**Kick-off: desktop robot arm for teaching**

Our customer supplies equipment to technical colleges. It wants a five-axis desktop servo arm with a parallel gripper, on which students program picking and placing. It expects to take 200 a year.

**What it must do**
- Reach at least 500 mm from the waist axis to the middle of the grip, and turn to face any direction.
- Pick and place 150 g at about half reach. Lessons come with pauses, and nobody needs it to hold a load out between moves.
- Grip parts up to 35 mm wide with 7 N.
- Return to a taught point within 3 mm at full reach.

**What it must fit**
- A bench board: the base takes at most 280 x 180 mm and is held by M4 screws from above.
- The customer's mains adapter: 12 V, 5 A, with a 5.5 x 2.5 mm barrel plug whose grip is 12 mm across.
- The students' laptops, through a micro USB cable.
- One person's hands: at most 2.2 kg, since the arms go back to a cupboard after class.

**Where it lives**
Dry classrooms at 10 to 30 °C. Students will drive it into the bench and into itself. A college technician must be able to change any servo with hand tools and without soldering.

**Cost**
Aim for 1,300 euros to build, parts and labour together. The customer sells against kits, so this matters more than finish.

**How we work**
We are a small workshop for robots and fixtures. There is no money for moulds or dies, and two people do all the assembly at one bench.

Please come back with a layout, the joint loads and a list of whatever still has to be tested.

**Design reasoning**

**What the joints have to carry**

Reach settles the loads, so I start there. The shoulder cuts the waist axis. With an upper arm of 200 mm, an elbow set 50 mm forward of it, a forearm of 200 mm and 162 mm from wrist to mid-pad, the arm stretches to √(200² + 50²) + 200 + 162 = 568 mm. The brief asks for 500. I keep the difference, because an arm that is dead straight can't move its hand in or out; at 500 mm the elbow is still bent.

Stretched out level, 150 g alone loads the shoulder with 0.15 x 9.81 x 0.568 = 0.84 N m. The arm's own weight adds more than that, and I estimate 3.2 N m in all. A level forearm asks about 1.5 N m of the elbow, and a level hand 0.44 N m of the wrist. These are estimates until an arm has been weighed.

Motors in the base with belts to the joints would lighten the links, but they mean pulleys, tensioners and long set-up for two assemblers. Bus servos hold motor, gears, encoder and driver in one case, and three wires serve the whole chain. A technician swaps one with a hex key. I take two sizes: a stronger one of 4.1 N m at stall, and a lighter one of 1.5.

My rule is that weight takes under 40% of stall; the rest is for acceleration. Shoulder and elbow come so close to it that weighing has to confirm them.

- **Shoulder:** one strong servo would run at 3.2 / 4.1 = 78%. Cutting the reach to 500 mm only brings that to about 69%. Two facing each other give 8.2 N m, so 39%.
- **Elbow:** 1.5 N m would stall the lighter servo; the stronger runs at 37%.
- **Wrist pitch:** 0.44 / 1.5 = 29%, so the lighter one does.
- **Waist:** it lifts nothing. At full reach the inertia is about 0.14 kg m², and at 2 rad/s² that takes 0.28 N m. The lighter one does, if the controller holds that acceleration.
- **Roll and gripper:** lighter ones too.

Using the strong servo only three times in seven serves the cost aim.

The servo maker puts lasting torque at a fifth of stall: 1.64 N m at the shoulder, 0.82 at the elbow and 0.3 at the wrist. All three loads exceed it. The arm can therefore pick and place, but not hold a load out, and it needs somewhere to lie between tasks. I put a rest on the electronics box, where the upper arm lands 14° below level.

**A waist that doesn't hang on its servo**

If the turntable sat on the waist servo's horn, 3.2 N m would tip a plastic horn of 20.5 mm. I use a bought slewing ring, 120 mm outside and 70 inside, which takes weight and tipping. Its aluminium rings weigh 185 g. The same ring in steel would add about 350 g and bring the arm from 1.9 to 2.25 kg, over the limit.

The servo then only has to turn the arm. Screwing its horn rigidly to the turntable would make horn and ring fight over height. Instead, an aluminium dog on the horn carries two 3 mm dowels, 36 mm apart, which slide in the printed hub. The hub's holes are reamed to 3.02: 0.02 / 18 x 568 = 0.6 mm of play at the grip. The dog floats 1 mm in height, so nobody fits shims.

The waist turns 180° either way. A slip ring would cost money for a freedom that nobody asked for; the leads lie in a loose turn round the waist servo and rise through a 12 mm hole in the turntable.

**Links from stock, joints in metal**

The links are 20 x 20 T-slot profile, 180 and 135 mm long. Tube would do for strength, but the slots take the nuts for every sleeve and the leads besides. Each link is sawn to length, and only the forearm needs a tapped end.

Printed sleeves hold the elbow and pitch servos. At 200 a year no mould pays, so these are prints, in ABS rather than PETG, because the stronger servos come set to shut down only at 80 °C, about where PETG softens. I don't trust printed plastic to keep a small screw tight, so from shoulder to wrist the horns and servo corners get metal under their screws:

- **Shoulder:** a 2 mm aluminium root plate on each horn, bolted to the profile. Eight M2 screws on a 16 mm circle each take 4.1 / (8 x 0.008) = 64 N at stall.
- **Elbow:** a bent 2 mm fork, screwed to horn and idler and bolted to the end of the forearm.
- **Servo corners:** aluminium tubes, which the through bolts clamp.
- **Wrist:** two 2.5 mm plates carry the roll servo between them.

The sheet parts are laser-cut, with the fine holes of the thicker ones drilled in jigs. Base plates and turntable are ABS sheet. Under the turntable an aluminium backing plate takes the heads of the shoulder's foot screws. Drum, box and rest are PETG prints; the waist servo works only while the arm turns, so the drum should stay cooler than the sleeves.

**Fingers that stay parallel**

Fingers on parallelogram links would also stay parallel, but their tips swing in an arc, so the grip point moves along the tool as they close. I let two carriages slide on a 10 x 10 rail. A crank of 14 mm on the gripper servo pulls them together through two links of 24 mm.

At the least favourable opening a carriage moves 16.4 mm per radian. Lasting torque then gives 0.3 / (2 x 0.0164) = 9.1 N a finger before friction. The pads sit 31 mm ahead of the rail, so the carriages tip and rub. That is why each guide is 18.5 mm long. With 0.2 mm of play a side it still tilts by about 1.3°, so I toe the fingers in by 1.5°, and gripping brings the pads nearly parallel.

**Twelve volts through small plugs**

All seven servos stalled would draw 3 x 2.3 + 4 x 1.4 = 12.5 A. The adapter gives 5 A, and a servo plug is rated for 3. A small hub board therefore has a 5 A main fuse and three outlets of 3 A each. Waist and shoulder lie in a ring fed from two outlets; the third feeds the outer arm, which I estimate at 1.8 A with a load held level. The board and a bought USB adapter sit in a box behind the drum. A separate box would leave a loose cable on the bench, and there is room on the base.

Only the stop button, which isn't in the model yet, stands apart. A student with a finger caught can't be left to pull the barrel plug, and on the base the button would lie under the moving arm. So a bought latching button, whose contact can break 5 A at 12 V DC, comes with the arm in its own housing. It goes between adapter and arm, with a socket for the adapter's plug and a 1 m lead that ends in a like plug. That lets it stand beside the laptop, beyond the 568 + 12 = 580 mm that the finger tips reach. Releasing it starts nothing, because the servos wake with their torque off.

Leads run in the profile slots and in grooves round the servo tails, and hang in free loops at the shoulder, elbow and wrist.

**Putting it together**

Drum, waist servo, dog, ring and hub are built aside and screwed to the base from below, then the electronics and box. The shoulder servos close on the upper profile from both sides, and are screwed through feet, turntable and backing plate before the turntable is bolted down from above. Elbow, forearm, wrist and hand follow outward. Every servo comes out again with hex keys, and its leads unplug.

**Check against the brief**

- Reach 500 mm: met, 568.
- Facing any direction: met, ±180°. Straight behind, box and rest are in the way of low work.
- 150 g at half reach: met for moving; weight takes at most 37% of stall, at the elbow, by estimate. With forearm and hand level, elbow and wrist run over their lasting torque even there, so servo temperature over a lesson is to be tested.
- Parts of 35 mm: met. The pads open to 42 mm, less toe-in and play, which leave about 37 at the tips.
- Grip of 7 N: to be tested. With the links' sideways pull, it needs guide friction of about 0.05; at 0.1 it drops to 5.4 N, unless the servo briefly exceeds its lasting torque. So while it carries a part, the controller allows it 0.3 x 7 / 5.4 = 0.39 N m, 26% of stall, or more if the grip test shows higher friction; its heat joins the lesson test.
- Return within 3 mm: to be tested. The waist's dowels give about 0.6 mm, and one encoder step is 0.088°, or 0.9 mm. Gear play comes on top, with 3 - 0.6 - 0.9 = 1.5 mm, or 0.15°, left for it; if it takes more, the controller must approach taught points from one side.
- Base 280 x 180 mm: met, 245.5 x 153, with eight holes for M4 screws from above.
- Mass 2.2 kg: not shown. The arm comes to 1.9 by estimate, and the stop button with its housing and lead may add 0.2, which makes 2.1; both must be weighed.
- Adapter: its 12 mm grip passes the arm's window of 13 mm, and the stop button's housing is to take the same plug. The current is about 3.8 A with the payload held out, by estimate; to be tested.
- Laptop's micro USB: met, through the bus adapter; its window of 13 x 9.5 mm clears a plug of 10.6 x 8.5.
- Servo change with hand tools: met; screws and plugs only. A new servo first gets its address and its lower shutdown from a laptop.
- Being driven into the bench or itself: to be tested. The servos shut down on overload, but only the gripper has a mechanical stop.
- Dry classroom, 10 to 30 °C: nothing is sealed, and nothing needs to be; heat is part of the lesson test. At 80 °C the stronger servos' bare aluminium cases would burn a hand, so I set their shutdown to 50 °C; skin bears about 51 for a minute. The lighter ones come set to 72 °C, and on plastic skin bears about 60, so theirs must come down too. The test has to show that no case runs hotter than its servo reports, or the setting comes down by the difference. A shutdown lets the arm sink, so the controller parks it 5 °C before any servo's limit. In a room at 30 °C that leaves the stronger servos 15 °C of warming, which may lengthen the pauses.
- 1,300 euros: not costed. Parts must be priced and assembly timed, which must also show whether two people can build 200 a year. Four lighter servos, stock profile, and prints and flat sheet without tooling serve it.

These points stay open: there are no brakes, so the arm sinks when power goes. Pressing the stop button lets it sink too, so before release, how hard that lands on a hand must be measured and found harmless. The adapter's plug also fits the arm directly, which leaves the button out; the arm's socket and the button's lead need a connector that this plug doesn't fit. The hand hangs on the roll servo's horn alone; whether that bears a crash, 1.5 x 109 / 174 = 0.94 N m at the pitch servo's stall, must be worked out. And if the whole outer arm stalls, it asks 6.5 A of a 3 A fuse, which may blow before the servos shut down, so the controller must hold those four under 3 A together. The M5 bolts of the elbow and wrist sleeves clamp ABS, which creeps; they need metal tubes under their heads, as the root bolts have rings.

design.py (build123d, millimetres) builds the pieces and their assembly, and ends with product, the parts list, where each made piece names the folder of its shop programs. Its other words: bodies: what moves as one, the first standing still; joins: how the copies of a body hold; joints: a tree, each at 0 in the pose drawn; stops: copies that meet at the end of a range; loops: pins that close a linkage; cables: drawn only; order: each copy with the way it comes from, and how far; show: about six seconds of the product at work; stands: false if it is held, hung or bolted down; mounted: what a wall, door or bench holds; yearly: how many are made in a year; spec: the ratings, loads, sizes and flows of such a product; drives: what moves each axis; tools: tool points with their payload. Part 1 of 3:

FILE: design.py
"""Five-axis desktop servo arm with a parallel gripper: seven bus servos, T-slot links, printed sleeves."""

import math
from collections import defaultdict

from build123d import *


# ---------------------------------------------------------------- axes
UPPER_ARM, ELBOW_OFFSET, FOREARM = 200, 50, 200
ROLL_X, RAIL_X, TIP_X = 65, 131, 174  # roll horn, rail and finger tips, from the wrist pitch axis
# Zero: upper arm upright, forearm and hand level. Positive pitch is forward and down.
POSE = {"waist": 0, "shoulder": -66, "elbow": 36, "wrist pitch": 51.5, "wrist roll": 0}
# Straight back, the upper arm lands in its rest at -104; with the waist turned aside it has its whole range.
LIMITS = {"waist": (-180, 180), "shoulder": (-108, 113), "elbow": (-108, 93), "wrist pitch": (-100, 123), "wrist roll": (-180, 180)}
GRIP_SHUT, GRIP_NOW, GRIP_OPEN = 15, 29, 37  # a carriage's middle, from the tool axis

# ---------------------------------------------------------------- fasteners
PITCH = {2: 0.4, 2.5: 0.45, 3: 0.5, 4: 0.7, 5: 0.8}
CLEAR = {2: 2.4, 2.5: 2.9, 3: 3.4, 4: 4.5, 5: 5.5}  # ISO 273, medium
CAP_HEAD = {2: (3.8, 1.5), 2.5: (4.5, 2), 3: (5.5, 2.5), 5: (8.5, 4)}  # ISO 4762: across, key
BUTTON_HEAD = {2.5: (4.7, 1.4, 1.5), 3: (5.7, 1.65, 2), 4: (7.6, 2.2, 2.5), 5: (9.5, 2.75, 3)}  # ISO 7380: across, high, key
SUNK_HEAD = {2.5: (5.6, 1.5), 3: (6.72, 2), 4: (8.96, 2.5)}  # ISO 10642: across, key
INSERT_WALL = 1  # the stocked heat-set inserts take a hole this much wider than their thread; their knurl is left off
NUT_FLATS, NUT_H = 5, 2  # ISO 4032 M2.5
STANDOFF_FLATS = 5.5  # M3 hexagon spacers
HAMMER_L, HAMMER_W, HAMMER_T, HAMMER_NECK = 10, 5.8, 3.1, 1.3
THUMB_D, THUMB_H, THUMB_KNURL, THUMB_L = 11, 10, 5, 8
RIVET_D, RIVET_HEAD, RIVET_HEAD_T, RIVET_IN, RIVET_SPREAD = 3, 6.4, 1.6, 3.5, 0.1  # nylon push rivet
LEAD_IN = 0.5

# ---------------------------------------------------------------- servo: the sizes of the DYNAMIXEL X430 series
SERVO_L, SERVO_W, SERVO_H, SERVO_NOSE, SERVO_BEVEL = 46.5, 28.5, 34, 11.25, 1.5
SERVO_TAIL = SERVO_L - SERVO_NOSE
CORNER_NOSE, CORNER_TAIL, CORNER_Y = 8, -32, 11  # through holes, 22 x 40
CORNER_D, CORNER_SINK_D, CORNER_SINK = 2.7, 4.9, 2.6
NOSE_CORNERS = [(CORNER_NOSE, s * CORNER_Y) for s in (-1, 1)]
TAIL_CORNERS = [(CORNER_TAIL, s * CORNER_Y) for s in (-1, 1)]
SIDE_X, SIDE_Z, END_Y, SERVO_TAP = (-4, -28), (-11, -23), 8, 4  # M2.5 holes: 12 x 24 in the sides, 12 x 16 in the tail
HORN_D, HORN_H, HORN_BOSS, HORN_CIRCLE, HORN_WELL, HORN_SHAFT = 20.5, 2, 8, 16, 2.5, 6
HORN_Y = SERVO_H / 2 + HORN_H  # horn and idler faces, from the middle of a link
HORN_TAP = {"Strong": HORN_H, "Light": 4.2}  # the aluminium horn and idler are bare flanges; the plastic ones hold brass inserts
HORN_HUB, HORN_RELIEF, HORN_PLAY = 12, 0.5, 0.1  # HORN_PLAY: a side, where a metal plate is piloted on the boss
IDLER_POST, IDLER_RIM, IDLER_SUNK, IDLER_FLOAT = 7, 10, 0.3, 0.3  # the disc floats either way, to suit the fork's width
SOCKET_X, SOCKET_Z, SOCKET_Y = -13, -29.2, 9.75  # the mouths of the two bus sockets
PLUG_W, PLUG_T, PLUG_IN, PLUG_OUT, PLUG_PITCH, PLUG_GRIP = 9.5, 3.8, 5.5, 1, 2.5, 0.04  # JST EH, three pins; its friction lock is a tight fit
LAMP_W, LAMP_H, LAMP_T = 8.5, 0.6, 3
CASE_SEAMS, CASE_TAB_L, CASE_TABS = (-3.5, -26), 5.5, (-2, -4.2)  # at the corners the light case's front laps over its middle, and its middle over its back

# ---------------------------------------------------------------- base
PLATE_T, PLATE_SIDE, TAIL_HALF, TAIL_END, TAIL_BEVEL = 4, 63.4, 51, -169, 19
PLATE_HALF = PLATE_SIDE / 2 / math.tan(math.radians(22.5))
DECK = 2 * PLATE_T
RIM_FAR, RIM_NEAR, TAIL_HOLE_Y = 70.5, 29.2, 46.5
DUCT_BOX, DUCT_DRUM, DUCT_L, DUCT_W, DUCT_R = -86, -48, 16, 18, 4  # the three feeds' way under the upper plate

DRUM_R, DRUM_FLATS, DRUM_TOP, DRUM_WAIST = 62.5, 128, 62.5, (64, 35)
DRUM_FLOOR, WAIST_SEAT, DRUM_RIB = 10.5, 13, 4
RING_OD, RING_RACE, RING_ID, RING_H, RING_STEP = 120, 95, 70, 8.5, 1  # aluminium slewing ring
RING_OUTER_CIRCLE, RING_INNER_CIRCLE = 108, 82
DRUM_BORE, RING_PILOT = RING_OD / 2 + 0.6, 3  # the ring's foot is pushed into a pilot of its own size, printed in one with the servo's spigot
DISC_D, DISC_T, DISC_Z = 124, 3, 63
BACKING_T, BACKING_RISER = 2, 20  # its edge stands back from the feeds, which touch only the plastic above and below
HUB_D, HUB_T, HUB_NECK, HUB_BORE, HUB_PILOT = 92, 3, (26, 50), 22.5, 3
DOG_R, DOG_W, DOG_T, DOG_PLAY, DOG_FLOAT = 22, 8, 3, 0.2, 1  # the hub stands free of the dog, which only turns it, by two dowels
DOWEL_D, DOWEL_L, DOWEL_R, DOWEL_EDGE, DOWEL_FIT = 3, 10, 18, 0.3, 0.02  # the dog is reamed so much under the dowels, the hub so much over
HUB_TOP = DISC_Z - BACKING_T
RING_Z = HUB_TOP - HUB_T - RING_H - RING_STEP
DOG_Z = WAIST_SEAT + SERVO_H + HORN_H
RISER_X, RISER_D = 21, 12  # the feeds' hole in the turntable

BOX_BACK, BOX_FRONT, BOX_HALF, BOX_BEVEL, BOX_H, BOX_WALL, BOX_BOSS, BOX_BLEND = -165.5, -70, 41, 12.5, 26.5, 2.5, 11, 3
POWER_WINDOW, USB_WINDOW = 13, (13, 9.5)  # for a barrel plug's grip of 12 and a micro USB B overmould of 10.6 x 8.5
PEG_AT, PEG_D, PEG_H, PEG_POST = (-76, 35), 4, 2, 9  # a peg in one corner stands through the lid, so that the rest fits one way only
THUMB_X, THUMB_Y = (-149, -92), 37
LID_T = 2
LID_TOP = DECK + BOX_H + LID_T
REST_X, REST_L, REST_W, REST_H, REST_SLOPE = -91.5, 24, 38, 53, 14
REST_PAD_L, REST_PAD_T, REST_PAD_IN, REST_SPOT = 43, 4, 26, 2
REST_KNEE, REST_FOOT_L, REST_FOOT_W, REST_ARCH, REST_NOTCH = 12.5, 34, 56, (21, 16), 19

SUPPLY_V, SUPPLY_A = 12, 5
BOARD_L, BOARD_W, BOARD_R, BOARD_T, BOARD_X, BOARD_HOLES, STANDOFF = 60, 52, 2, 1.6, -132.5, (51, 43), 8
ADAPTER_L, ADAPTER_W, ADAPTER_H, ADAPTER_AT, ADAPTER_RIVETS = 48, 18, 14.6, (-6, 7.5), 30
ADAPTER_SOCKET, USB_Z = (-3, 12.2), 6
JACK_W, JACK_L, JACK_H, JACK_AXIS, JACK_FRONT, JACK_Y = 9, 14.5, 11, 6.5, 13.7, -11  # 5.5 x 2.5 barrel socket
HEADER_H, OUTLET_X, OUTLET_PITCH, OUTLET_A = 6, 24.5, 11.5, 3
HEADERS = [(8, -13, 90), *[(OUTLET_X, k * OUTLET_PITCH, 90) for k in (-1, 0, 1)]]  # x, y and turn on the board: the adapter's, then the three outlets

# ---------------------------------------------------------------- shoulder and links
FOOT_T, FOOT_W, FOOT_H, FOOT_SETTING = 2, 30, 13.5, 0.8
SHOULDER_Z = DISC_Z + DISC_T + FOOT_T + SERVO_TAIL
BEAM, SLOT, LIP, SLOT_ROOM, SLOT_DEEP, BEAM_WEB, BEAM_CORE, BEAM_R = 20, 6.2, 1.6, 11, 6.1, 1.5, 4.2, 1.5  # 20 x 20, slot 6
UPPER_BEAM, FORE_BEAM, CORE_TAP = (18, 198), (23.5, 158.5), 10  # from, to along the link
SEAM, PLAY = 0.2, 0.15  # a sleeve half stops short of the middle; room in a pocket, a side
ROOT_R, ROOT_HALF, ROOT_END, ROOT_BEVEL, ROOT_BOLTS, ROOT_SPOT = 13.5, 14, 55, 2, (30.5, 44.5), 1
ROOT_PLATE_T, ROOT_PLATE_R, ROOT_PLATE_W, ROOT_PLATE_END, ROOT_FLAT = 2, 11, 16, 51, 10.2
ROOT_FLOOR = BEAM / 2 + ROOT_PLATE_T  # a root plate's outer face
ROOT_RING = 8  # a steel ring under each root bolt's head carries its clamp through the plastic
SHOULDER_Y = ROOT_HALF + HORN_H + SERVO_H / 2  # a shoulder servo's middle
LEAD_WAY, LANE = 11, 5  # a plug passes; a lead lies beside another
GROOVE_W, GROOVE_R, EXIT_X, EXIT_W = 16.3, 7, -38.1, 4.4  # a lead's way round a servo's tail, from its output
CLIP_L, CLIP_T, CLIP_BARB = 8, 1.2, 0.8  # the barbs are sprung 0.3 against the slots' steps
SLEEVE_HALF, SLEEVE_BEVEL, BOLT_SINK = 22.5, 2.5, 5.5
TUBE_D, TUBE_L = 4.8, 6  # corner tubes: they dowel a servo to its sleeve, and its bolts clamp them, not the plastic
TUBE_END = SERVO_H / 2 - CORNER_SINK + TUBE_L
BLOCK = [(164.5, -12.8), (201, -12.8), (204.5, -9.5), (214.5, 8), (217.5, 14), (217.5, 24), (214.5, 27), (181, 27), (165, 16), (162, 13), (162, -10.3)]
BLOCK_BOLTS, BLOCK_CHUTE = (175.5, 189.5), [(166, 9), (183.5, 9), (183.5, 28), (177, 28), (177, 18)]
FORK_T, FORK_HALF, FORK_TIP, FORK_SCREWS = 2, 11, 3, (16.5, 8)
FORK_WEB = FORE_BEAM[0] - FORK_T
COVER_HALF, COVER_END, COVER_BOLTS, COVER_HOLE, COVER_NOTCH = 14, 56, (30, 44), 33, 4.6
CUFF = [(126, 11), (128.5, 13.5), (158, 17.5), (173.5, 17.5), (176, 15)]  # the wrist sleeve's outline on one side
CUFF_BOLTS, CUFF_HOLE = (136, 150), 157

# ---------------------------------------------------------------- wrist and hand
CHEEK_T, CHEEK_ROOT, CHEEK_END, CHEEK_TOP, CHEEK_HEEL = 2.5, 11.3, 56, (37.5, 32), 1.5
CHEEK_CURVES = (20, 16.5), (28, -7.8)  # a point of the upper and of the lower edge
WINDOW_AT, WINDOW, WINDOW_R, WINDOW_TURN = (24.3, 4.3), (13.5, 6.5), 1.3, 18
GROMMET_T, GROMMET_LIP = 0.6, 1.2
WRIST_SPACER = HORN_Y - SERVO_W / 2  # 3/16 inch
ROLL_T, ROLL_R, SHIM_T = 4, 20, 2.5
GRIP_X = ROLL_X + ROLL_T + 2 * SHIM_T + SERVO_H  # the gripper servo's front
BRACKET_T, BRACKET_END, WING_R, BRACKET_CHIN, BRACKET_SWEEP = 3, 51, 5, 13, (27, 14)
RAIL, RAIL_L, RAIL_SLOT, RAIL_LIP, RAIL_ROOM, RAIL_DEEP, RAIL_WEB, RAIL_CORE = 10, 100, 3.1, 1, 5.7, 2.7, 1, 2  # 10 x 10, slot 3
POST_Y, POST_STUD = 45.5, 8
POST_L = RAIL_X - RAIL / 2 - GRIP_X - BRACKET_T
CRANK_R, CRANK_T, CRANK_EAR, CRANK_EAR_T = 14, 6.5, 8.6, 5
LINK_L, LINK_W, LINK_T, LINK_EYE = 24, 6, 2.5, 8.5
BUSH_D, BUSH_L, BUSH_FLANGE, BUSH_FLANGE_T, BUSH_BORE, BUSH_EDGE, PIVOT_PLAY = 4.5, 4, 7, 1.2, 3.1, 0.3, 0.2
LINK_X = GRIP_X + HORN_H + CRANK_T + (BUSH_L - BUSH_FLANGE_T) / 2  # a link's middle
CAR_BACK, CAR_FRONT, CAR_HALF, CAR_W, CAR_BEVEL, CAR_SCREWS, CAR_PLAY = -9, 10, 13, 10, 3, 10, 0.2
CAR_SLEEVE, CAR_INNER = 7, 13.5  # the guide runs on through the finger's flange, so that it can't cock on the rail
TOE_IN = 1.5  # degrees: the grip takes up the guide's play, and the pads then lie parallel
CAR_PIVOT = GRIP_X + HORN_H + CRANK_T + BUSH_L - BUSH_FLANGE_T - RAIL_X
PAD_T, PAD_L, PAD_W, PAD_SQUEEZE = 4, 22, 20, 1  # shut, each pad is pressed in by a quarter
FINGER_IN, FINGER_TIP, FINGER_HEEL = GRIP_SHUT - PAD_T + PAD_SQUEEZE, TIP_X - RAIL_X, -5
FINGER_KNUCKLE, FINGER_WALL, FINGER_TIP_HALF, FINGER_HOLLOW, FINGER_WINDOW = (37, -3), 3, 12, (14, 18), (4, 9.5)
PAD_X = FINGER_TIP - 1 - PAD_L / 2

UP = (Align.CENTER, Align.CENTER, Align.MIN)
DOWN = (Align.CENTER, Align.CENTER, Align.MAX)
CUT = Mode.SUBTRACT


def polar(radius, angle):
    return radius * math.cos(math.radians(angle)), radius * math.sin(math.radians(angle))


def both_sides(points):
    """An outline that is symmetric about x, from its upper side."""
    return [(x, -y) for x, y in points] + points[::-1]


def facing(at, way):
    """A place whose z points the given way."""
    return Plane(origin=at, z_dir=way).location


def bore(d, depth):
    """A hole that runs down from each current location."""
    Cylinder(d / 2, depth, align=DOWN, mode=CUT)


def mouth(d, size=LEAD_IN):
    """The lead-in chamfer of a hole at each current location."""
    Cone(d / 2, d / 2 + size, size, align=DOWN, mode=CUT)


def key_socket(flats, top, depth):
    with BuildSketch(Plane.XY.offset(top)) as hexagon:
        RegularPolygon(flats / 2, 6, major_radius=False)
    extrude(hexagon.sketch, amount=-depth, mode=CUT)


HORN_ALL = [polar(HORN_CIRCLE / 2, 45 * k) for k in range(8)]
HORN_FOUR = HORN_ALL[1::2]
HORN_FIVE = [polar(HORN_CIRCLE / 2, 45 * k) for k in range(-2, 3)]
PILLARS = [polar(RING_OUTER_CIRCLE / 2, 45 + 90 * k) for k in range(4)]
DISC_SCREWS = [polar(RING_INNER_CIRCLE / 2, 45 + 90 * k) for k in range(4)]
DOWELS = [(0, s * DOWEL_R) for s in (-1, 1)]
BOSSES = [(x, s * THUMB_Y) for x in THUMB_X for s in (-1, 1)]
BOARD_SCREWS = [(s * BOARD_HOLES[0] / 2, t * BOARD_HOLES[1] / 2) for s in (-1, 1) for t in (-1, 1)]
STANDOFFS = [(BOARD_X + x, y) for x, y in BOARD_SCREWS]
ADAPTER_HOLES = [(ADAPTER_AT[0] + s * ADAPTER_RIVETS / 2, ADAPTER_AT[1]) for s in (-1, 1)]
TABLE_HOLES = [p for s in (-1, 1) for p in ((RIM_FAR, s * RIM_NEAR), (RIM_NEAR, s * RIM_FAR), (-RIM_NEAR, s * RIM_FAR), (THUMB_X[0], s * TAIL_HOLE_Y))]
SIDE_ROWS = [z + SERVO_H / 2 for z in SIDE_Z]  # from a servo's middle
FOOT_HOLES = [(s * END_Y, y) for s in (-1, 1) for y in SIDE_ROWS]
FOOT_SCREWS = [(x, s * SHOULDER_Y + y) for s in (-1, 1) for x, y in FOOT_HOLES]
FOOT_HOLE_Z = FOOT_T + SERVO_TAIL + SIDE_X[1]
FORK_HOLES = [(FORK_SCREWS[0], s * FORK_SCREWS[1]) for s in (-1, 1)]
CHEEK_HOLES = [(ROLL_X - HORN_H + z, -x) for x in SIDE_X for z in SIDE_Z]
HAND_CORNERS = [(y, -x) for x, y in NOSE_CORNERS + TAIL_CORNERS]  # in a plate across the hand, y up
BRACKET_SCREWS = [(s * CORNER_Y, CORNER_NOSE) for s in (-1, 1)]
POSTS = [(-POST_Y, 0), (POST_Y, 0)]
JACK_X = JACK_FRONT - BOARD_L / 2
JACK_TABS = [(0, 0, 90), (-6, 0, 90), (-3, -4.7, 0)]  # centre pin, sleeve, switch: x, y and turn


# ================================================================ standard parts
def shank(d, length):
    Cylinder(d / 2, length - 0.6 * PITCH[d], align=DOWN)
    with Locations((0, 0, -length)):
        Cone(d / 2 - 0.6 * PITCH[d], d / 2, 0.6 * PITCH[d], align=UP)


def make_cap_screw(d, length):
    head, key = CAP_HEAD[d]
    with BuildPart() as screw:
        Cylinder(head / 2, d, align=UP)
        chamfer(screw.edges().sort_by(Axis.Z)[-1], 0.1 * d)
        shank(d, length)
        key_socket(key, d, 0.55 * d)
    return screw.part


def make_button_screw(d, length):
    head, high, key = BUTTON_HEAD[d]
    with BuildPart() as screw:
        with BuildSketch(Plane.XZ):
            with BuildLine():
                Polyline((0.65 * key, high), (0, high), (0, 0), (head / 2, 0), (head / 2, 0.15 * high))
                RadiusArc((head / 2, 0.15 * high), (0.65 * key, high), -0.65 * head)
            make_face()
        revolve(axis=Axis.Z)
        shank(d, length)
        key_socket(key, high, 0.6 * high)
    return screw.part


def make_sunk_screw(d, length):
    head, key = SUNK_HEAD[d]
    with BuildPart() as screw:
        Cone(d / 2, head / 2, (head - d) / 2, align=DOWN)
        shank(d, length)
        key_socket(key, 0, 0.4 * d)
    return screw.part


def make_thumb_screw():
    with BuildPart() as screw:
        neck = THUMB_H - THUMB_KNURL
        with BuildSketch(Plane.XZ):
            Polygon((0, 0), (4.3, 0), (4.3, 1.5), (3.2, 2.5), (3.2, neck), (THUMB_D / 2 - 0.5, neck), (THUMB_D / 2, neck + 0.5),
                    (THUMB_D / 2, THUMB_H - 0.5), (THUMB_D / 2 - 0.5, THUMB_H), (0, THUMB_H), align=None)
        revolve(axis=Axis.Z)
        with Locations((0, 0, neck)), PolarLocations(THUMB_D / 2, 28):
            Box(0.5, 0.5, THUMB_KNURL, rotation=(0, 0, 45), align=UP, mode=CUT)  # knurl
        shank(4, THUMB_L)
    return screw.part


def make_nut():
    with BuildPart() as nut:
        with BuildSketch():
            RegularPolygon(NUT_FLATS / 2, 6, major_radius=False)
            Circle(2.5 / 2, mode=CUT)
        extrude(amount=NUT_H)
    return nut.part


def make_insert(d, length):
    with BuildPart() as insert:
        Cylinder((d + INSERT_WALL) / 2, length, align=DOWN)
        bore(d, length)
    return insert.part


def make_spacer(outside, inside, length):
    with BuildPart() as spacer:
        Cylinder(outside / 2, length, align=UP)
        chamfer(spacer.edges().filter_by(GeomType.CIRCLE), min(0.2, length / 10))
        Hole(inside / 2)
    return spacer.part


def make_dowel():
    with BuildPart() as dowel:
        Cylinder(DOWEL_D / 2, DOWEL_L, align=UP)
        chamfer(dowel.edges().filter_by(GeomType.CIRCLE), DOWEL_EDGE)
    return dowel.part


def make_standoff(length):
    with BuildPart() as standoff:
        with BuildSketch():
            RegularPolygon(STANDOFF_FLATS / 2, 6, major_radius=False, rotation=30)
            Circle(3 / 2, mode=CUT)
        extrude(amount=length)
    return standoff.part


def make_hammer_nut():
    """Its shoulders lie on z = 0, under the lips of a slot that runs along x."""
    with BuildPart() as nut:
        Box(HAMMER_W, HAMMER_L, HAMMER_T, align=DOWN)
        chamfer(nut.edges().group_by(Axis.Z)[0].filter_by(Axis.X), 1)
        with BuildSketch() as neck:
            Rectangle(HAMMER_W, HAMMER_W)
            fillet([v for v in neck.vertices() if v.X * v.Y > 0], 0.45 * HAMMER_W)  # the square corners stop it at a quarter turn
        extrude(amount=HAMMER_NECK)
        Hole(5 / 2)
    return nut.part


def make_rail_post():
    """A hexagon spacer with a tapped hole at z = 0 and a stud at its other end."""
    with BuildPart() as post:
        with BuildSketch():
            RegularPolygon(STANDOFF_FLATS / 2, 6, major_radius=False, rotation=30)
        extrude(amount=POST_L)
        with Locations(facing((0, 0, POST_L), (0, 0, -1))):
            shank(3, POST_STUD)
        with Locations(Rot(180, 0, 0)):
            bore(3, POST_STUD)
    return post.part


def make_rivet():
    """As set: the head on z = 0, and the legs spread by the pin, which is drawn in one with them"""
    with BuildPart() as rivet:
        Cylinder(RIVET_HEAD / 2, RIVET_HEAD_T, align=UP)
        fillet(rivet.edges().sort_by(Axis.Z)[-1], 1)
        Cylinder((RIVET_D + RIVET_SPREAD) / 2, BOARD_T + RIVET_IN, align=DOWN)
        chamfer(rivet.edges().sort_by(Axis.Z)[0], LEAD_IN)
    return rivet.part


# ================================================================ bought units
def servo_plan():
    with BuildSketch() as plan:
        with Locations((SERVO_NOSE - SERVO_L / 2, 0)):
            Rectangle(SERVO_L, SERVO_W)
        chamfer(plan.vertices(), SERVO_BEVEL)
    return plan.sketch


def plug_room():
    """A keyed socket for the bus plug, down from each current location."""
    Box(PLUG_W, PLUG_T - 0.6, PLUG_IN, align=DOWN, mode=CUT)
    with Locations((0, PLUG_T / 2 - 0.3, 0)):
        Box(PLUG_W - 3, 0.6, PLUG_IN, align=DOWN, mode=CUT)


SERVO_SOCKETS = {s: Plane(origin=(SOCKET_X, s * SOCKET_Y, SOCKET_Z), x_dir=(-s, 0, 0), z_dir=(0, s, 0)).location for s in (-1, 1)}
SERVO_TAPS = ([((x, s * SERVO_W / 2, z), (0, s, 0)) for x in SIDE_X for z in SIDE_Z for s in (-1, 1)]
              + [((-SERVO_TAIL, s * END_Y, z), (-1, 0, 0)) for z in SIDE_Z for s in (-1, 1)]
              + [((SERVO_NOSE, s * END_Y, -SERVO_H / 2), (1, 0, 0)) for s in (-1, 1)]
              + [((-CORNER_NOSE, s * CORNER_Y, 0), (0, 0, 1)) for s in (-1, 1)])
SERVO_BACK = Pos(0, 0, -SERVO_H) * Rot(180, 0, 0)


def make_servo_case(strong):
    """The front lies on z = 0, the output on the z axis, the tail toward -x."""
    with BuildPart() as case:
        extrude(servo_plan(), amount=-SERVO_H)
        chamfer(case.edges().group_by(Axis.Z)[0] + case.edges().group_by(Axis.Z)[-1], 0.4)
        with BuildSketch(*[Plane.XY.offset(z) for z in CASE_SEAMS]):  # seams of front, middle and back
            with Locations((SERVO_NOSE - SERVO_L / 2, 0)):
                Rectangle(SERVO_L + 1, SERVO_W + 1)
                RectangleRounded(SERVO_L - 0.5, SERVO_W - 0.5, 2.8, mode=CUT)
        extrude(amount=-0.3, mode=CUT)
        with Locations(Location(), SERVO_BACK), Locations(*NOSE_CORNERS, *TAIL_CORNERS):
            bore(CORNER_SINK_D, CORNER_SINK)
        bore(HORN_D + 0.7, HORN_RELIEF if strong else HORN_WELL)
        bore(HORN_HUB + 0.7, HORN_WELL)
        bore(HORN_SHAFT + 0.06, 9)
        with Locations((0, 0, -7)):
            bore(HORN_HUB + 0.2, 2)  # for the output gear, which keeps the shaft in
        with Locations(*NOSE_CORNERS, *TAIL_CORNERS):
            bore(CORNER_D, SERVO_H)
        with Locations(*[facing(at, way) for at, way in SERVO_TAPS]):
            bore(2.5, SERVO_TAP)
        with Locations(SERVO_BACK):
            bore(HORN_D + 0.7, HORN_WELL)
            bore(3, HORN_WELL + 5)  # the idler's screw
            with Locations((SOCKET_X - 5, 0), (SOCKET_X + 1.8, 0)):  # the cable cover's edges
                Box(0.4, 2 * SOCKET_Y, 0.3, align=DOWN, mode=CUT)
        with Locations(*[(SOCKET_X, s * (SOCKET_Y + 3), -SERVO_H) for s in (-1, 1)]):
            Box(PLUG_W + 1, 6, 7.5, align=UP, mode=CUT)
        with Locations(*SERVO_SOCKETS.values()):
            plug_room()
        if strong:
            with Locations((SERVO_NOSE, 0, -SERVO_H)):
                Box(2 * LAMP_H, LAMP_W, LAMP_T, align=UP, mode=CUT)
            with Locations((-21.5, CORNER_Y - 0.5)):  # the small cross-head case screw
                bore(4.2, 0.5)
                Box(2.4, 0.5, 1.2, align=DOWN, mode=CUT)
                Box(0.5, 2.4, 1.2, align=DOWN, mode=CUT)
        else:
            with Locations(*[(x + t * 0.9, s * SERVO_W / 2, -SERVO_H / 2) for x in SIDE_X for s in (-1, 1) for t in (-1, 1)]):
                Box(0.8, 2, 7, mode=CUT)  # slots of the nut carriers
            with Locations(*[(-SERVO_TAIL, s * END_Y + t * 0.9, -SERVO_H / 2) for s in (-1, 1) for t in (-1, 1)]):
                Box(2, 0.8, 7, mode=CUT)
            for seam, tab in zip(CASE_SEAMS, CASE_TABS):  # the corner tabs of front and middle
                with Locations((SERVO_NOSE - SERVO_L / 2, 0, seam)), GridLocations(SERVO_L, SERVO_W, 2, 2):
                    Box(2 * CASE_TAB_L, 0.5, -tab, align=DOWN, mode=CUT)
    return case.part


def make_servo_output(kind):
    with BuildPart() as output:
        with Locations((0, 0, HORN_H)):
            Cylinder(HORN_D / 2, HORN_TAP[kind], align=DOWN)
            chamfer(output.edges().sort_by(Axis.Z)[-1], 0.3)
            Cylinder(HORN_HUB / 2, HORN_H + HORN_WELL - 0.3, align=DOWN)
            Cylinder(HORN_SHAFT / 2, HORN_H + 8.9, align=DOWN)
            Cylinder(HORN_BOSS / 2, 1.6, align=UP)
            chamfer(output.edges().sort_by(Axis.Z)[-1], 0.3)
            Cylinder(2.3, 2.6, align=UP)  # the horn's screw
            fillet(output.edges().sort_by(Axis.Z)[-1], 0.7)
            with Locations(*HORN_ALL):
                bore(2, HORN_TAP[kind])
        with Locations((0, 0, -7.05)):
            Cylinder(HORN_HUB / 2, 1.85, align=DOWN)  # the output gear
        key_socket(2, HORN_H + 2.6, 1.4)
    return output.part


def make_case_bolt():
    """A corner bolt with its sleeve nut, as the servo comes."""
    with BuildPart() as bolt:
        with Locations((0, 0, -0.2)):
            Cylinder(1.3, SERVO_H - 0.4, align=DOWN)
        with Locations(Pos(0, 0, -CORNER_SINK), SERVO_BACK * Pos(0, 0, -CORNER_SINK)):
            Cylinder(2.2, CORNER_SINK - 0.2, align=UP)
        key_socket(2, -0.2, 1.2)
        key_socket(2, 1.4 - SERVO_H, 1.2)
    return bolt.part


def make_servo_cap():
    """Closes the well in a servo's back where no idler sits."""
    with BuildPart() as cap:
        Cylinder(HORN_D / 2, HORN_WELL, align=DOWN)
        chamfer(cap.edges().sort_by(Axis.Z)[-1], 0.5)
        with BuildSketch():  # the ring round its middle
            Circle(7.6)
            Circle(7.1, mode=CUT)
        extrude(amount=-0.3, mode=CUT)
        bore(5, 0.6)
        bore(2.5, 1.8)
        with GridLocations(10.5, 1, 2, 1):
            bore(1.6, 1.8)
    return cap.part


def make_servo_lamp():
    with BuildPart() as lamp:
        with Locations((SERVO_NOSE - LAMP_H / 2, 0, -SERVO_H)):
            Box(LAMP_H, LAMP_W, LAMP_T, align=UP)
    return lamp.part


def make_idler_post():
    """z = 0 is the servo's back."""
    with BuildPart() as post:
        with Locations((0, 0, HORN_H - IDLER_SUNK)):
            Cylinder(IDLER_POST / 2, HORN_WELL + HORN_H - IDLER_SUNK, align=DOWN)
            Cylinder(IDLER_RIM / 2, 1, align=DOWN)
        Hole(3.2 / 2)
    return post.part


def make_idler_disc(kind):
    with BuildPart() as disc:
        with Locations((0, 0, HORN_H)):
            Cylinder(HORN_D / 2, HORN_TAP[kind], align=DOWN)
            chamfer(disc.edges().sort_by(Axis.Z)[-1], LEAD_IN)
            Cylinder(HORN_HUB / 2, HORN_H + HORN_WELL - IDLER_FLOAT, align=DOWN)
            bore(IDLER_RIM + 0.2, IDLER_SUNK + 1 + IDLER_FLOAT)
        Hole((IDLER_POST + 0.06) / 2)
        with Locations(*HORN_ALL):
            Hole(2 / 2)
    return disc.part


def make_plug():
    """z = 0 is the socket's mouth; the wires leave toward +z."""
    with BuildPart() as plug:
        with Locations((0, 0, PLUG_OUT)):
            Box(PLUG_W + PLUG_GRIP, PLUG_T - 0.6, PLUG_IN + PLUG_OUT, align=DOWN)
            with Locations((0, PLUG_T / 2 - 0.3, 0)):
                Box(PLUG_W - 3, 0.6, PLUG_IN + PLUG_OUT, align=DOWN)  # key
    return plug.part


def make_outer_ring():
    with BuildPart() as ring:
        Cylinder(RING_OD / 2, RING_H, align=UP)
        Hole(RING_RACE / 2)
        chamfer(ring.edges().filter_by(GeomType.CIRCLE), LEAD_IN)
        with Locations((0, 0, RING_H)), Locations(*PILLARS):
            CounterSinkHole(CLEAR[4] / 2, SUNK_HEAD[4][0] / 2, counter_sink_angle=90)
    return ring.part


def make_inner_ring():
    with BuildPart() as ring:
        with Locations((0, 0, RING_STEP)):
            Cylinder(RING_RACE / 2 - 0.05, RING_H, align=UP)
        Hole(RING_ID / 2)
        chamfer(ring.edges().filter_by(GeomType.CIRCLE), LEAD_IN)
        with Locations(*DISC_SCREWS):
            Hole(4 / 2)
    return ring.part


ADAPTER_PORT = Plane(origin=(ADAPTER_SOCKET[0], -ADAPTER_W / 2, ADAPTER_SOCKET[1]), x_dir=(1, 0, 0), z_dir=(0, -1, 0)).location


def make_adapter():
    with BuildPart() as adapter:
        Box(ADAPTER_L, ADAPTER_W, ADAPTER_H, align=UP)
        fillet(adapter.edges().filter_by(Axis.Z), 2)
        with Locations((-ADAPTER_L / 2, 0, USB_Z)):
            Box(10, 6.9, 1.85, mode=CUT)  # micro USB B
        with Locations(ADAPTER_PORT):
            plug_room()
        with Locations(Rot(180, 0, 0)), GridLocations(ADAPTER_RIVETS, 1, 2, 1):
            bore(RIVET_D, RIVET_IN + 0.5)  # rivet holes
    return adapter.part


def make_jack():
    """The centre pin's tab is at the origin; the plug enters from -x."""
    with BuildPart() as jack:
        with Locations((-JACK_FRONT, 0, 0)):
            Box(3.5, JACK_W, JACK_H, align=(Align.MIN, Align.CENTER, Align.MIN))
            Box(JACK_L, JACK_W, JACK_AXIS, align=(Align.MIN, Align.CENTER, Align.MIN))
        with Locations(facing((-JACK_FRONT, 0, JACK_AXIS), (-1, 0, 0))):
            Cylinder(4.1, JACK_L, align=DOWN)
            bore(6.4, 9.5)
            with Locations((0, 0, -1)):
                Cylinder(2.45 / 2, 9, align=DOWN)
        with Locations(*[Location((x, y, 1), turn) for x, y, turn in JACK_TABS]):
            Box(2.4, 0.6, 4.5, align=DOWN)
    return jack.part


def make_header():
    with BuildPart() as header:
        Box(PLUG_W + 1, PLUG_T + 1, HEADER_H, align=UP)
        with Locations((0, 0, HEADER_H)):
            plug_room()
        with GridLocations(PLUG_PITCH, 1, 3, 1):
            Box(0.64, 0.64, 3.2, align=DOWN)
    return header.part


# ================================================================ base
def plate_plan():
    """Octagon and tail, with the holes that both layers have."""
    with BuildSketch() as plan:
        Polygon(*both_sides([(TAIL_END, TAIL_HALF - TAIL_BEVEL), (TAIL_END + TAIL_BEVEL, TAIL_HALF), (TAIL_HALF - PLATE_HALF - PLATE_SIDE / 2, TAIL_HALF),
                             (-PLATE_SIDE / 2, PLATE_HALF), (PLATE_SIDE / 2, PLATE_HALF), (PLATE_HALF, PLATE_SIDE / 2)]), align=None)
        with Locations(*TABLE_HOLES, *PILLARS, *BOSSES):
            Circle(CLEAR[4] / 2, mode=CUT)
        with Locations(*STANDOFFS):
            Circle(CLEAR[3] / 2, mode=CUT)
    return plan.sketch


def make_lower_plate():
    with BuildPart() as plate:
        extrude(plate_plan(), amount=PLATE_T)
        with BuildSketch(), Locations(((DUCT_BOX + DUCT_DRUM) / 2, 0)):
            RectangleRounded(DUCT_DRUM - DUCT_BOX + DUCT_L, DUCT_W, DUCT_R)
        extrude(amount=PLATE_T, mode=CUT)
        for d, spots in ((4, PILLARS + BOSSES), (3, STANDOFFS)):  # countersinks
            with Locations(*[facing((x, y, 0), (0, 0, -1)) for x, y in spots]):
                mouth(CLEAR[d], (SUNK_HEAD[d][0] - CLEAR[d]) / 2)
    return plate.part


def make_upper_plate():
    with BuildPart() as plate:
        extrude(plate_plan(), amount=PLATE_T)
        with BuildSketch(), Locations((DUCT_BOX, 0), (DUCT_DRUM, 0)):
            RectangleRounded(DUCT_L, DUCT_W, DUCT_R)
        extrude(amount=PLATE_T, mode=CUT)
    return plate.part


def make_drum():
    """Round at the top; it flares toward the foot, where eight flats cut it."""
    foot = DRUM_FLATS / 2 / math.cos(math.radians(22.5)) + 0.05
    ledge = RING_RACE / 2 + 2
    with BuildPart() as drum:
        with BuildSketch(Plane.XZ):
            with BuildLine():
                ThreePointArc((foot, DECK), DRUM_WAIST, (DRUM_R, DRUM_TOP))
                Polyline((DRUM_R, DRUM_TOP), (DRUM_BORE + LEAD_IN, DRUM_TOP), (DRUM_BORE, DRUM_TOP - LEAD_IN), (DRUM_BORE, RING_Z + RING_PILOT + 1),
                         (RING_OD / 2, RING_Z + RING_PILOT), (RING_OD / 2, RING_Z), (ledge, RING_Z), (ledge, RING_Z - 2),
                         (DRUM_BORE, RING_Z - 14), (DRUM_BORE, DRUM_FLOOR), (0, DRUM_FLOOR), (0, DECK), (foot, DECK))
            make_face()
        revolve(axis=Axis.Z)
        with BuildSketch():
            RegularPolygon(DRUM_FLATS / 2, 8, major_radius=False, rotation=22.5)
        extrude(amount=DRUM_TOP + 1, mode=Mode.INTERSECT)
        with BuildSketch(Plane.XY.offset(DRUM_FLOOR)), PolarLocations(RING_OUTER_CIRCLE / 2 + 1, 4, 45):
            RectangleRounded(12, 11, 3)  # pillars
        extrude(amount=RING_Z - DRUM_FLOOR)
        with BuildSketch(Plane.XY.offset(DRUM_FLOOR)):  # the waist servo's seat, and ribs from it to the pillars
            with Locations((SERVO_NOSE - SERVO_L / 2, 0)):
                RectangleRounded(SERVO_L + DRUM_RIB, SERVO_W + DRUM_RIB, 2)
            with PolarLocations(0, 2, 45, 180):
                Rectangle(RING_OUTER_CIRCLE, DRUM_RIB)
        extrude(amount=WAIST_SEAT - DRUM_FLOOR)
        with Locations((0, 0, WAIST_SEAT)):
            Cylinder(HORN_D / 2 + 0.3, 2, align=UP)  # centres the servo by the well in its back
            chamfer(drum.edges().filter_by(GeomType.CIRCLE).filter_by_position(Axis.Z, WAIST_SEAT + 1.9, WAIST_SEAT + 2.1), LEAD_IN)
            Hole(HORN_CIRCLE / 2)
            with Locations(*NOSE_CORNERS, *TAIL_CORNERS):
                bore(2.5 + INSERT_WALL, WAIST_SEAT)
        with Locations(*[facing((x, y, z), (0, 0, way)) for x, y in PILLARS for z, way in ((RING_Z, 1), (DECK, -1))]):
            bore(4 + INSERT_WALL, 9.5)
        with BuildSketch(), Locations((DUCT_DRUM, 0)):
            RectangleRounded(DUCT_L, DUCT_W, DUCT_R)
        extrude(amount=DRUM_FLOOR, mode=CUT)
    return drum.part


def make_dog():
    """Screwed to the waist horn."""
    with BuildPart() as dog:
        with BuildSketch() as outline:
            Circle(HORN_D / 2 + 0.5)
            Rectangle(DOG_W, 2 * DOG_R)
            fillet(outline.vertices(), 1)
            Circle(HORN_BOSS / 2 + HORN_PLAY, mode=CUT)
            with Locations(*HORN_FOUR):
                Circle(CLEAR[2] / 2, mode=CUT)
        extrude(amount=DOG_T)
        with Locations((0, 0, DOG_T)), Locations(*DOWELS):
            bore(DOWEL_D - DOWEL_FIT, DOG_T)
            mouth(DOWEL_D - DOWEL_FIT, DOWEL_EDGE)
    return dog.part


def make_hub():
    """Stands on the slewing ring and reaches down over the dog."""
    top, pilot = HUB_TOP - DOG_Z, RING_ID / 2 - 0.05
    under, slot = top - HUB_T, (DOG_W + 2 * DOG_PLAY, 2 * (DOG_R + DOG_FLOAT))
    with BuildPart() as hub:
        with BuildSketch(Plane.XZ):
            Polygon((0, under), (pilot - 2.5, under), (pilot - 2.5, under - HUB_PILOT), (pilot - LEAD_IN, under - HUB_PILOT), (pilot, under - HUB_PILOT + LEAD_IN),
                    (pilot, under), (HUB_D / 2, under), (HUB_D / 2, top), (0, top), align=None)
        revolve(axis=Axis.Z)
        with BuildSketch(Plane.XY.offset(-DOG_FLOAT)):
            RectangleRounded(*HUB_NECK, 10)
        extrude(amount=under + DOG_FLOAT)
        Hole(HUB_BORE / 2)
        with BuildSketch(Plane.XY.offset(-DOG_FLOAT)):
            Rectangle(*slot)
        extrude(amount=DOG_T + 2 * DOG_FLOAT, mode=CUT)
        with BuildSketch(Plane.XZ):  # the slots' lead-in
            Polygon((-slot[0] / 2, 0), (-slot[0] / 2 - LEAD_IN, -DOG_FLOAT), (slot[0] / 2 + LEAD_IN, -DOG_FLOAT), (slot[0] / 2, 0), align=None)
        extrude(amount=slot[1] / 2, both=True, mode=CUT)
        with Locations(*[facing((x, y, DOG_T + DOG_FLOAT), (0, 0, -1)) for x, y in DOWELS]):
            bore(DOWEL_D + DOWEL_FIT, top)
            mouth(DOWEL_D + DOWEL_FIT)
        with Locations(*DISC_SCREWS):
            Hole(CLEAR[4] / 2)
        with Locations(*FOOT_SCREWS):
            Hole(6 / 2)  # room for the heads under the backing plate
        with Locations((RISER_X, 0)):
            Hole(RISER_D / 2)
    return hub.part


def make_disc(across, thick, riser):
    """The turntable; and the backing plate under it, on which the foot screws' heads bear"""
    with BuildPart() as disc:
        with BuildSketch():
            Circle(across / 2)
            for d, spots in ((CLEAR[4], DISC_SCREWS), (riser, [(RISER_X, 0)])):
                with Locations(*spots):
                    Circle(d / 2, mode=CUT)
            with Locations(*FOOT_SCREWS):  # the servos settle to the root's width
                SlotCenterToCenter(FOOT_SETTING, CLEAR[2.5], rotation=90, mode=CUT)
        extrude(amount=thick)
    return disc.part


def make_turntable():
    return make_disc(DISC_D, DISC_T, RISER_D)


def make_backing_plate():
    return make_disc(HUB_D, BACKING_T, BACKING_RISER)


def box_plan(inset=0):
    with BuildSketch() as plan:
        back, half, bevel = BOX_BACK + inset, BOX_HALF - inset, BOX_BEVEL - 0.6 * inset
        Polygon(*both_sides([(back, half - bevel), (back + bevel, half), (BOX_FRONT - inset, half)]), align=None)
        fillet(plan.vertices(), 1.5)
        with Locations(*BOSSES):
            Circle(BOX_BOSS / 2, mode=CUT if inset else Mode.ADD)
        if inset:
            with Locations((BOX_FRONT, BOX_HALF)):
                RectangleRounded(2 * PEG_POST, 2 * PEG_POST, 2, mode=CUT)
        else:  # the bosses blend into the wall
            offset(amount=BOX_BLEND)
            offset(amount=-BOX_BLEND)
    return plan.sketch


def make_box_wall():
    floor = STANDOFF + BOARD_T
    with BuildPart() as wall:
        extrude(box_plan(), amount=BOX_H)
        extrude(box_plan(BOX_WALL), amount=BOX_H, mode=CUT)
        with Locations((*PEG_AT, BOX_H)):
            Cylinder(PEG_D / 2, LID_T + PEG_H, align=UP)
        chamfer(wall.edges().sort_by(Axis.Z)[-1], LEAD_IN)
        with Locations(*[facing((x, y, z), (0, 0, way)) for x, y in BOSSES for z, way in ((BOX_H, 1), (0, -1))]):
            bore(4 + INSERT_WALL, 9.5)
        with BuildSketch(Plane.YZ.offset(BOX_BACK)):  # openings for the power and USB plugs
            with Locations((JACK_Y, floor + JACK_AXIS)):
                RegularPolygon(POWER_WINDOW / 2, 8, major_radius=False, rotation=22.5)
            with Locations((ADAPTER_AT[1], floor + USB_Z)):
                RectangleRounded(*USB_WINDOW, 1)
        extrude(amount=BOX_WALL, mode=CUT)
    return wall.part


def make_lid():
    with BuildPart() as lid:
        extrude(box_plan(), amount=LID_T)
        with Locations(*BOSSES, PEG_AT):
            Hole(CLEAR[4] / 2)
    return lid.part


def make_rest():
    """The cradle in which the folded arm is parked; it stands on z = 0."""
    rise = REST_L / 2 * math.tan(math.radians(REST_SLOPE))
    with BuildPart() as rest:
        with BuildSketch(Plane.XZ):
            Polygon((-REST_FOOT_L / 2, REST_PAD_T), (-REST_FOOT_L / 2, 0), (REST_FOOT_L / 2, 0), (REST_FOOT_L / 2, REST_PAD_T), (REST_L / 2, REST_KNEE),
                    (REST_L / 2, REST_H + rise), (-REST_L / 2, REST_H - rise), (-REST_L / 2, REST_KNEE), align=None)
        extrude(amount=BOX_HALF, both=True)
        with BuildSketch(Plane.YZ):
            side = [(REST_FOOT_W / 2, 0), (REST_FOOT_W / 2, REST_PAD_T), (REST_W / 2, REST_KNEE), (REST_W / 2, REST_H + 2 * rise)]
            Polygon(*side, *[(-y, z) for y, z in side[::-1]], align=None)
        extrude(amount=REST_PAD_L, both=True, mode=Mode.INTERSECT)
        with BuildSketch(), GridLocations(1, BOX_HALF + REST_PAD_IN, 1, 2):
            RectangleRounded(REST_PAD_L, BOX_HALF - REST_PAD_IN, 1.5)
        extrude(amount=REST_PAD_T)
        with BuildSketch(Plane.YZ):
            with BuildLine():
                ThreePointArc((-REST_ARCH[0], 0), (0, REST_ARCH[1]), (REST_ARCH[0], 0))
                Line((REST_ARCH[0], 0), (-REST_ARCH[0], 0))
            make_face()
        extrude(amount=REST_PAD_L, both=True, mode=CUT)
        with BuildSketch(Plane(Pos(0, 0, REST_H) * Rot(0, -REST_SLOPE, 0) * Plane.YZ.location)):
            side = [(BEAM / 2 + 0.5, -REST_NOTCH), (BEAM / 2 + 0.5, 4 - REST_NOTCH), (REST_W / 2 - 1.2, 0), (REST_W / 2 - 1.2, 1)]
            Polygon(*side, *[(-y, z) for y, z in side[::-1]], align=None)
        extrude(amount=REST_L, both=True, mode=CUT)
        with Locations(*[(THUMB_X[1] - REST_X, s * THUMB_Y, REST_PAD_T) for s in (-1, 1)]):
            CounterBoreHole(CLEAR[4] / 2, 5, REST_SPOT)
        with Locations(facing((PEG_AT[0] - REST_X, PEG_AT[1], 0), (0, 0, -1))):  # takes the box's peg
            bore(CLEAR[4], PEG_H + 0.5)
    return rest.part


def make_power_hub():
    with BuildPart() as board:
        with BuildSketch():
            RectangleRounded(BOARD_L, BOARD_W, BOARD_R)
            with Locations(*BOARD_SCREWS, *ADAPTER_HOLES):
                Circle(3.2 / 2, mode=CUT)
            with Locations(*[Location((JACK_X + x, JACK_Y + y), turn) for x, y, turn in JACK_TABS]):
                SlotOverall(3, 1, mode=CUT)
            with Locations(*[Location((x, y), turn) for x, y, turn in HEADERS]), GridLocations(PLUG_PITCH, 1, 3, 1):
                Circle(0.95 / 2, mode=CUT)
        extrude(amount=BOARD_T)
    return board.part


# ================================================================ shoulder and links
def make_foot():
    """Lies under a shoulder servo and stands up behind it."""
    back = -SERVO_W / 2
    with BuildPart() as foot:
        with BuildSketch(Plane.XZ) as section:
            Polygon((back - FOOT_T, 0), (-back - 1, 0), (-back - 1, FOOT_T), (back, FOOT_T), (back, FOOT_H), (back - FOOT_T, FOOT_H), align=None)
            fillet(section.vertices().sort_by_distance((back, FOOT_T))[0], FOOT_T)
            fillet(section.vertices().sort_by_distance((back - FOOT_T, 0))[0], 2 * FOOT_T)
        extrude(amount=FOOT_W / 2, both=True)
        with Locations(*FOOT_HOLES):
            Hole(CLEAR[2.5] / 2)
        with Locations(*[facing((back, y, FOOT_HOLE_Z), (1, 0, 0)) for y in SIDE_ROWS]):
            bore(CLEAR[2.5], FOOT_T)
    return foot.part


def slotted_section(size, slot, lip, room, deep, web, core, corner, step=0):
    """A square profile with a T-slot in each face; the slots' sloping sides leave four diagonal webs."""
    half, slant = size / 2, web / math.sqrt(2)
    side = [(half - deep, half - deep - slant), (room / 2 + slant, room / 2), (half - lip, room / 2), (half - lip, slot / 2)]
    side += [(half - step, slot / 2), (half - step, slot / 2 + step), (half + 1, slot / 2 + step)] if step else [(half + 1, slot / 2)]
    with BuildSketch() as section:
        RectangleRounded(size, size, corner)
        Circle(core / 2, mode=CUT)
        with PolarLocations(0, 4):
            Polygon(*both_sides(side), align=None, mode=CUT)
    return section.sketch


def beam_section():
    return slotted_section(BEAM, SLOT, LIP, SLOT_ROOM, SLOT_DEEP, BEAM_WEB, BEAM_CORE, BEAM_R, 0.5)


def rail_section():
    return slotted_section(RAIL, RAIL_SLOT, RAIL_LIP, RAIL_ROOM, RAIL_DEEP, RAIL_WEB, RAIL_CORE, 0.5)


def make_upper_beam():
    with BuildPart() as beam:
        extrude(beam_section(), amount=UPPER_BEAM[1] - UPPER_BEAM[0])
    return beam.part


def make_fore_beam():
    with BuildPart() as beam:
        extrude(beam_section(), amount=FORE_BEAM[1] - FORE_BEAM[0])
        with Locations(Rot(180, 0, 0)):
            bore(5, CORE_TAP)  # M5 for the fork
    return beam.part

# A sleeve half has x along its link and z outward from the link's middle.
def pocket(x0, x1, y0, y1, depth):
    """A pocket that is open toward the other half, with a lead-in along its mouth."""
    with Locations(((x0 + x1) / 2, (y0 + y1) / 2, 0)):
        Box(x1 - x0, y1 - y0, depth, align=UP, mode=CUT)
    with BuildSketch() as rim, Locations(((x0 + x1) / 2, (y0 + y1) / 2)):
        Rectangle(x1 - x0 + 2 * (LEAD_IN + SEAM), y1 - y0 + 2 * (LEAD_IN + SEAM))
    extrude(rim.sketch, amount=LEAD_IN + SEAM, taper=45, mode=CUT)


def beam_pocket(x0, x1):
    pocket(x0, x1, -BEAM / 2 - PLAY, BEAM / 2 + PLAY, BEAM / 2)


def sunk_bolts(stations):
    with Locations(*[(x, 0, SLEEVE_HALF) for x in stations]):
        CounterBoreHole(CLEAR[5] / 2, 4.6, BOLT_SINK)


def corner_bolts(spots, nuts):
    """Holes for the tubes and bolts at a servo's corners: heads in one half, nuts in the other."""
    with Locations(*spots):
        Hole(CORNER_SINK_D / 2)
    if nuts:
        with BuildSketch(Plane.XY.offset(TUBE_END - PLAY)) as seats, Locations(*spots):
            RegularPolygon(NUT_FLATS / 2 + PLAY, 6, major_radius=False)
        extrude(seats.sketch, amount=SLEEVE_HALF, mode=CUT)


def lead_grooves(output, *sides):
    """Takes leads along those sides of a servo, round its tail and out through the half's face, where no fork reaches. It is."""
    back, front = EXIT_X - EXIT_W / 2, SOCKET_X
    for side in sides:
        with BuildSketch() as groove, Locations(output):
            with Locations(((back + front) / 2, side * (GROOVE_W - LEAD_WAY / 2) / 2)):
                Rectangle(front - back, GROOVE_W + LEAD_WAY / 2)
            fillet(groove.vertices().sort_by_distance((output * Pos(back, side * GROOVE_W)).position)[0], GROOVE_R)
        extrude(groove.sketch, amount=SERVO_H / 2, mode=CUT)
    with Locations(output * Pos(EXIT_X, 0)):  # a second plug passes beside the first lead
        Box(EXIT_W, LEAD_WAY + LANE * (len(sides) - 1), SLEEVE_HALF, align=UP, mode=CUT)


def root_plan(grow=0, tail=True):
    """The outline of a root plate; without its tail, that of a horn spacer, whose flat clocks it."""
    with BuildSketch() as plan:
        Circle(ROOT_PLATE_R + grow)
        if tail:
            Rectangle(ROOT_PLATE_END + grow, ROOT_PLATE_W + 2 * grow, align=(Align.MIN, Align.CENTER))
            fillet(plan.vertices().filter_by(lambda v: abs(v.Y) > 1), 2)
        else:
            with PolarLocations(ROOT_FLAT + grow, 1, 22.5):  # between two screws
                Rectangle(ROOT_R, ROOT_R, align=(Align.MIN, Align.CENTER), mode=CUT)
    return plan.sketch


def make_root_plate(tail=True):
    """Joins a shoulder horn to the profile in metal, inside the root half. It is."""
    with BuildPart() as plate:
        extrude(root_plan(tail=tail), amount=ROOT_PLATE_T)
        Hole(HORN_BOSS / 2 + HORN_PLAY)
        with Locations(*HORN_ALL):
            Hole(CLEAR[2] / 2)
        if tail:
            with Locations(*[(x, 0) for x in ROOT_BOLTS]):
                Hole(CLEAR[5] / 2)
    return plate.part


def make_horn_spacer():
    """Lies between horn and root plate, in the root half's wall. It is."""
    return make_root_plate(tail=False)


def make_root_half():
    with BuildPart() as half:
        with BuildSketch(Plane.XY.offset(SEAM)) as outline:
            Circle(ROOT_R)
            Rectangle(ROOT_END, 2 * ROOT_R, align=(Align.MIN, Align.CENTER))
            chamfer(outline.vertices().group_by(Axis.X)[-1], ROOT_BEVEL)
        extrude(amount=ROOT_HALF - SEAM)
        chamfer(half.edges().group_by(Axis.Z)[-1], ROOT_BEVEL - 0.5)
        beam_pocket(UPPER_BEAM[0], ROOT_END + 1)
        extrude(root_plan(PLAY), amount=ROOT_FLOOR, mode=CUT)  # for the root plate
        extrude(root_plan(PLAY, tail=False), amount=ROOT_HALF, mode=CUT)  # for the horn spacer
        with BuildSketch(Plane.YZ):  # the bus lead's way in
            SlotOverall(LEAD_WAY + 4, LEAD_WAY)
        extrude(amount=-ROOT_R, mode=CUT)
        Box(UPPER_BEAM[0], BEAM, LEAD_WAY / 2, align=(Align.MIN, Align.CENTER, Align.MIN), mode=CUT)  # and on to the slots
        with Locations(*[(x, 0, ROOT_HALF) for x in ROOT_BOLTS]):
            CounterBoreHole(ROOT_RING / 2 + 0.1, 5.1, ROOT_SPOT)
    return half.part


def make_clip():
    """Closes a slot over the bus lead; its barbs catch in the two side slots. z runs along the link."""
    half, catch = BEAM / 2, SLOT / 2 + 0.5
    with BuildPart() as clip:
        with BuildSketch():
            side = [(half, half - 1), (half - 1, half), (catch, half), (catch, half - CLIP_BARB), (catch - 1, half - CLIP_BARB), (0.5, half + 0.2), (0.5, half + CLIP_T),
                    (half, half + CLIP_T), (half + CLIP_T, half)]
            Polygon(*both_sides(side), align=None)
        extrude(amount=CLIP_L)
    return clip.part


def make_elbow_half(side):
    """side: 1 for the left half, with the nuts; -1 for the right."""
    wide = SERVO_W / 2 + PLAY
    with BuildPart() as half:
        with BuildSketch(Plane.XY.offset(SEAM)):
            Polygon(*BLOCK, align=None)
        extrude(amount=SLEEVE_HALF - SEAM)
        chamfer(half.edges().group_by(Axis.Z)[-1], SLEEVE_BEVEL)
        beam_pocket(BLOCK[-1][0] - 1, UPPER_BEAM[1])
        pocket(UPPER_ARM - wide, UPPER_ARM + wide, ELBOW_OFFSET - SERVO_TAIL - PLAY, ELBOW_OFFSET, SERVO_H / 2)
        with BuildSketch():
            Polygon(*BLOCK_CHUTE, align=None)
        extrude(amount=BEAM / 2, mode=CUT)
        sunk_bolts(BLOCK_BOLTS)
        corner_bolts([(UPPER_ARM + y, ELBOW_OFFSET + x) for x, y in TAIL_CORNERS], side > 0)
        if side > 0:
            lead_grooves(Location((UPPER_ARM, ELBOW_OFFSET), 90), -1)
        else:
            mirror(about=Plane.XZ, mode=Mode.REPLACE)
    return half.part


def horn_notch(back):
    """A pilot on a horn's boss, open toward -x."""
    Circle(HORN_BOSS / 2 + HORN_PLAY, mode=CUT)
    Rectangle(back + 1, HORN_BOSS + 2 * HORN_PLAY, align=(Align.MAX, Align.CENTER), mode=CUT)


def fork_cheek(end):
    with BuildSketch() as cheek:
        with Locations((-FORK_TIP, 0)):
            Rectangle(FORK_TIP + end, 2 * FORK_HALF, align=(Align.MIN, Align.CENTER))
        horn_notch(FORK_TIP)
        fillet(cheek.vertices().group_by(Axis.X)[0], 2.5)
        with Locations(*HORN_FIVE):
            Circle(CLEAR[2] / 2, mode=CUT)
    return cheek.sketch


def make_fork():
    """The bent bracket on the elbow's horn and idler, under the fork halves. It is."""
    outer = HORN_Y + FORK_T
    with BuildPart() as fork:
        with BuildSketch(Plane.XZ) as section:
            Polygon(*both_sides([(FORK_WEB, HORN_Y), (-FORK_TIP, HORN_Y), (-FORK_TIP, outer), (FORE_BEAM[0], outer)]), align=None)
            fillet(section.vertices().group_by(Axis.X)[1], FORK_T)
            fillet(section.vertices().group_by(Axis.X)[-1], 2 * FORK_T)
        extrude(amount=FORK_HALF, both=True)
        extrude(fork_cheek(FORE_BEAM[0] + 1), amount=outer, both=True, mode=Mode.INTERSECT)
        with Locations(*FORK_HOLES):
            Hole(2 / 2)
        with Locations(facing((FORE_BEAM[0], 0, 0), (1, 0, 0))):
            bore(CLEAR[5], FORK_T)
    return fork.part


def lead_hole(x):
    """An oval hole through a sleeve's top and bottom, half of it in each half."""
    with BuildSketch(Plane.XZ) as oval, Locations((x, 0)):
        SlotOverall(LEAD_WAY + 2, 8)
    extrude(oval.sketch, amount=SLEEVE_HALF, both=True, mode=CUT)


def make_fork_half():
    with BuildPart() as half:
        with BuildSketch(Plane.XY.offset(SEAM)):
            Polygon(*both_sides([(-FORK_TIP - 1, COVER_HALF - 5), (1, COVER_HALF), (COVER_END - SLEEVE_BEVEL, COVER_HALF), (COVER_END, COVER_HALF - SLEEVE_BEVEL)]), align=None)
        extrude(amount=SLEEVE_HALF - SEAM)
        chamfer(half.edges().group_by(Axis.Z)[-1].sort_by(Axis.X)[3:], SLEEVE_BEVEL)
        with BuildSketch() as gap:
            with Locations((-FORK_TIP, 0)):
                Rectangle(2, 2 * COVER_HALF, align=(Align.MAX, Align.CENTER))
            Polygon(*both_sides([(-FORK_TIP, COVER_NOTCH + 2), (0.7 - FORK_TIP, COVER_NOTCH + 0.7), (2 - FORK_TIP, COVER_NOTCH), (0, COVER_NOTCH)]), align=None)
            Circle(COVER_NOTCH)
        extrude(amount=SLEEVE_HALF, mode=CUT)
        with Locations((FORE_BEAM[0] + PLAY, 0, 0)):  # the servo and its leads swing here
            Box(2 * FORK_WEB, 2 * COVER_HALF, SERVO_H / 2 + 0.6, align=(Align.MAX, Align.CENTER, Align.MIN), mode=CUT)
        pocket(-2 * FORK_TIP, FORE_BEAM[0] + PLAY, -FORK_HALF - PLAY, FORK_HALF + PLAY, HORN_Y + FORK_T)
        beam_pocket(FORE_BEAM[0], COVER_END + 1)
        lead_hole(COVER_HOLE)
        sunk_bolts(COVER_BOLTS)
        with Locations(*HORN_FIVE):
            Hole(CAP_HEAD[2][0] / 2 + PLAY)  # the horn screws' heads bear on the fork
        with Locations(*FORK_HOLES):
            Hole(CLEAR[2] / 2)
    return half.part
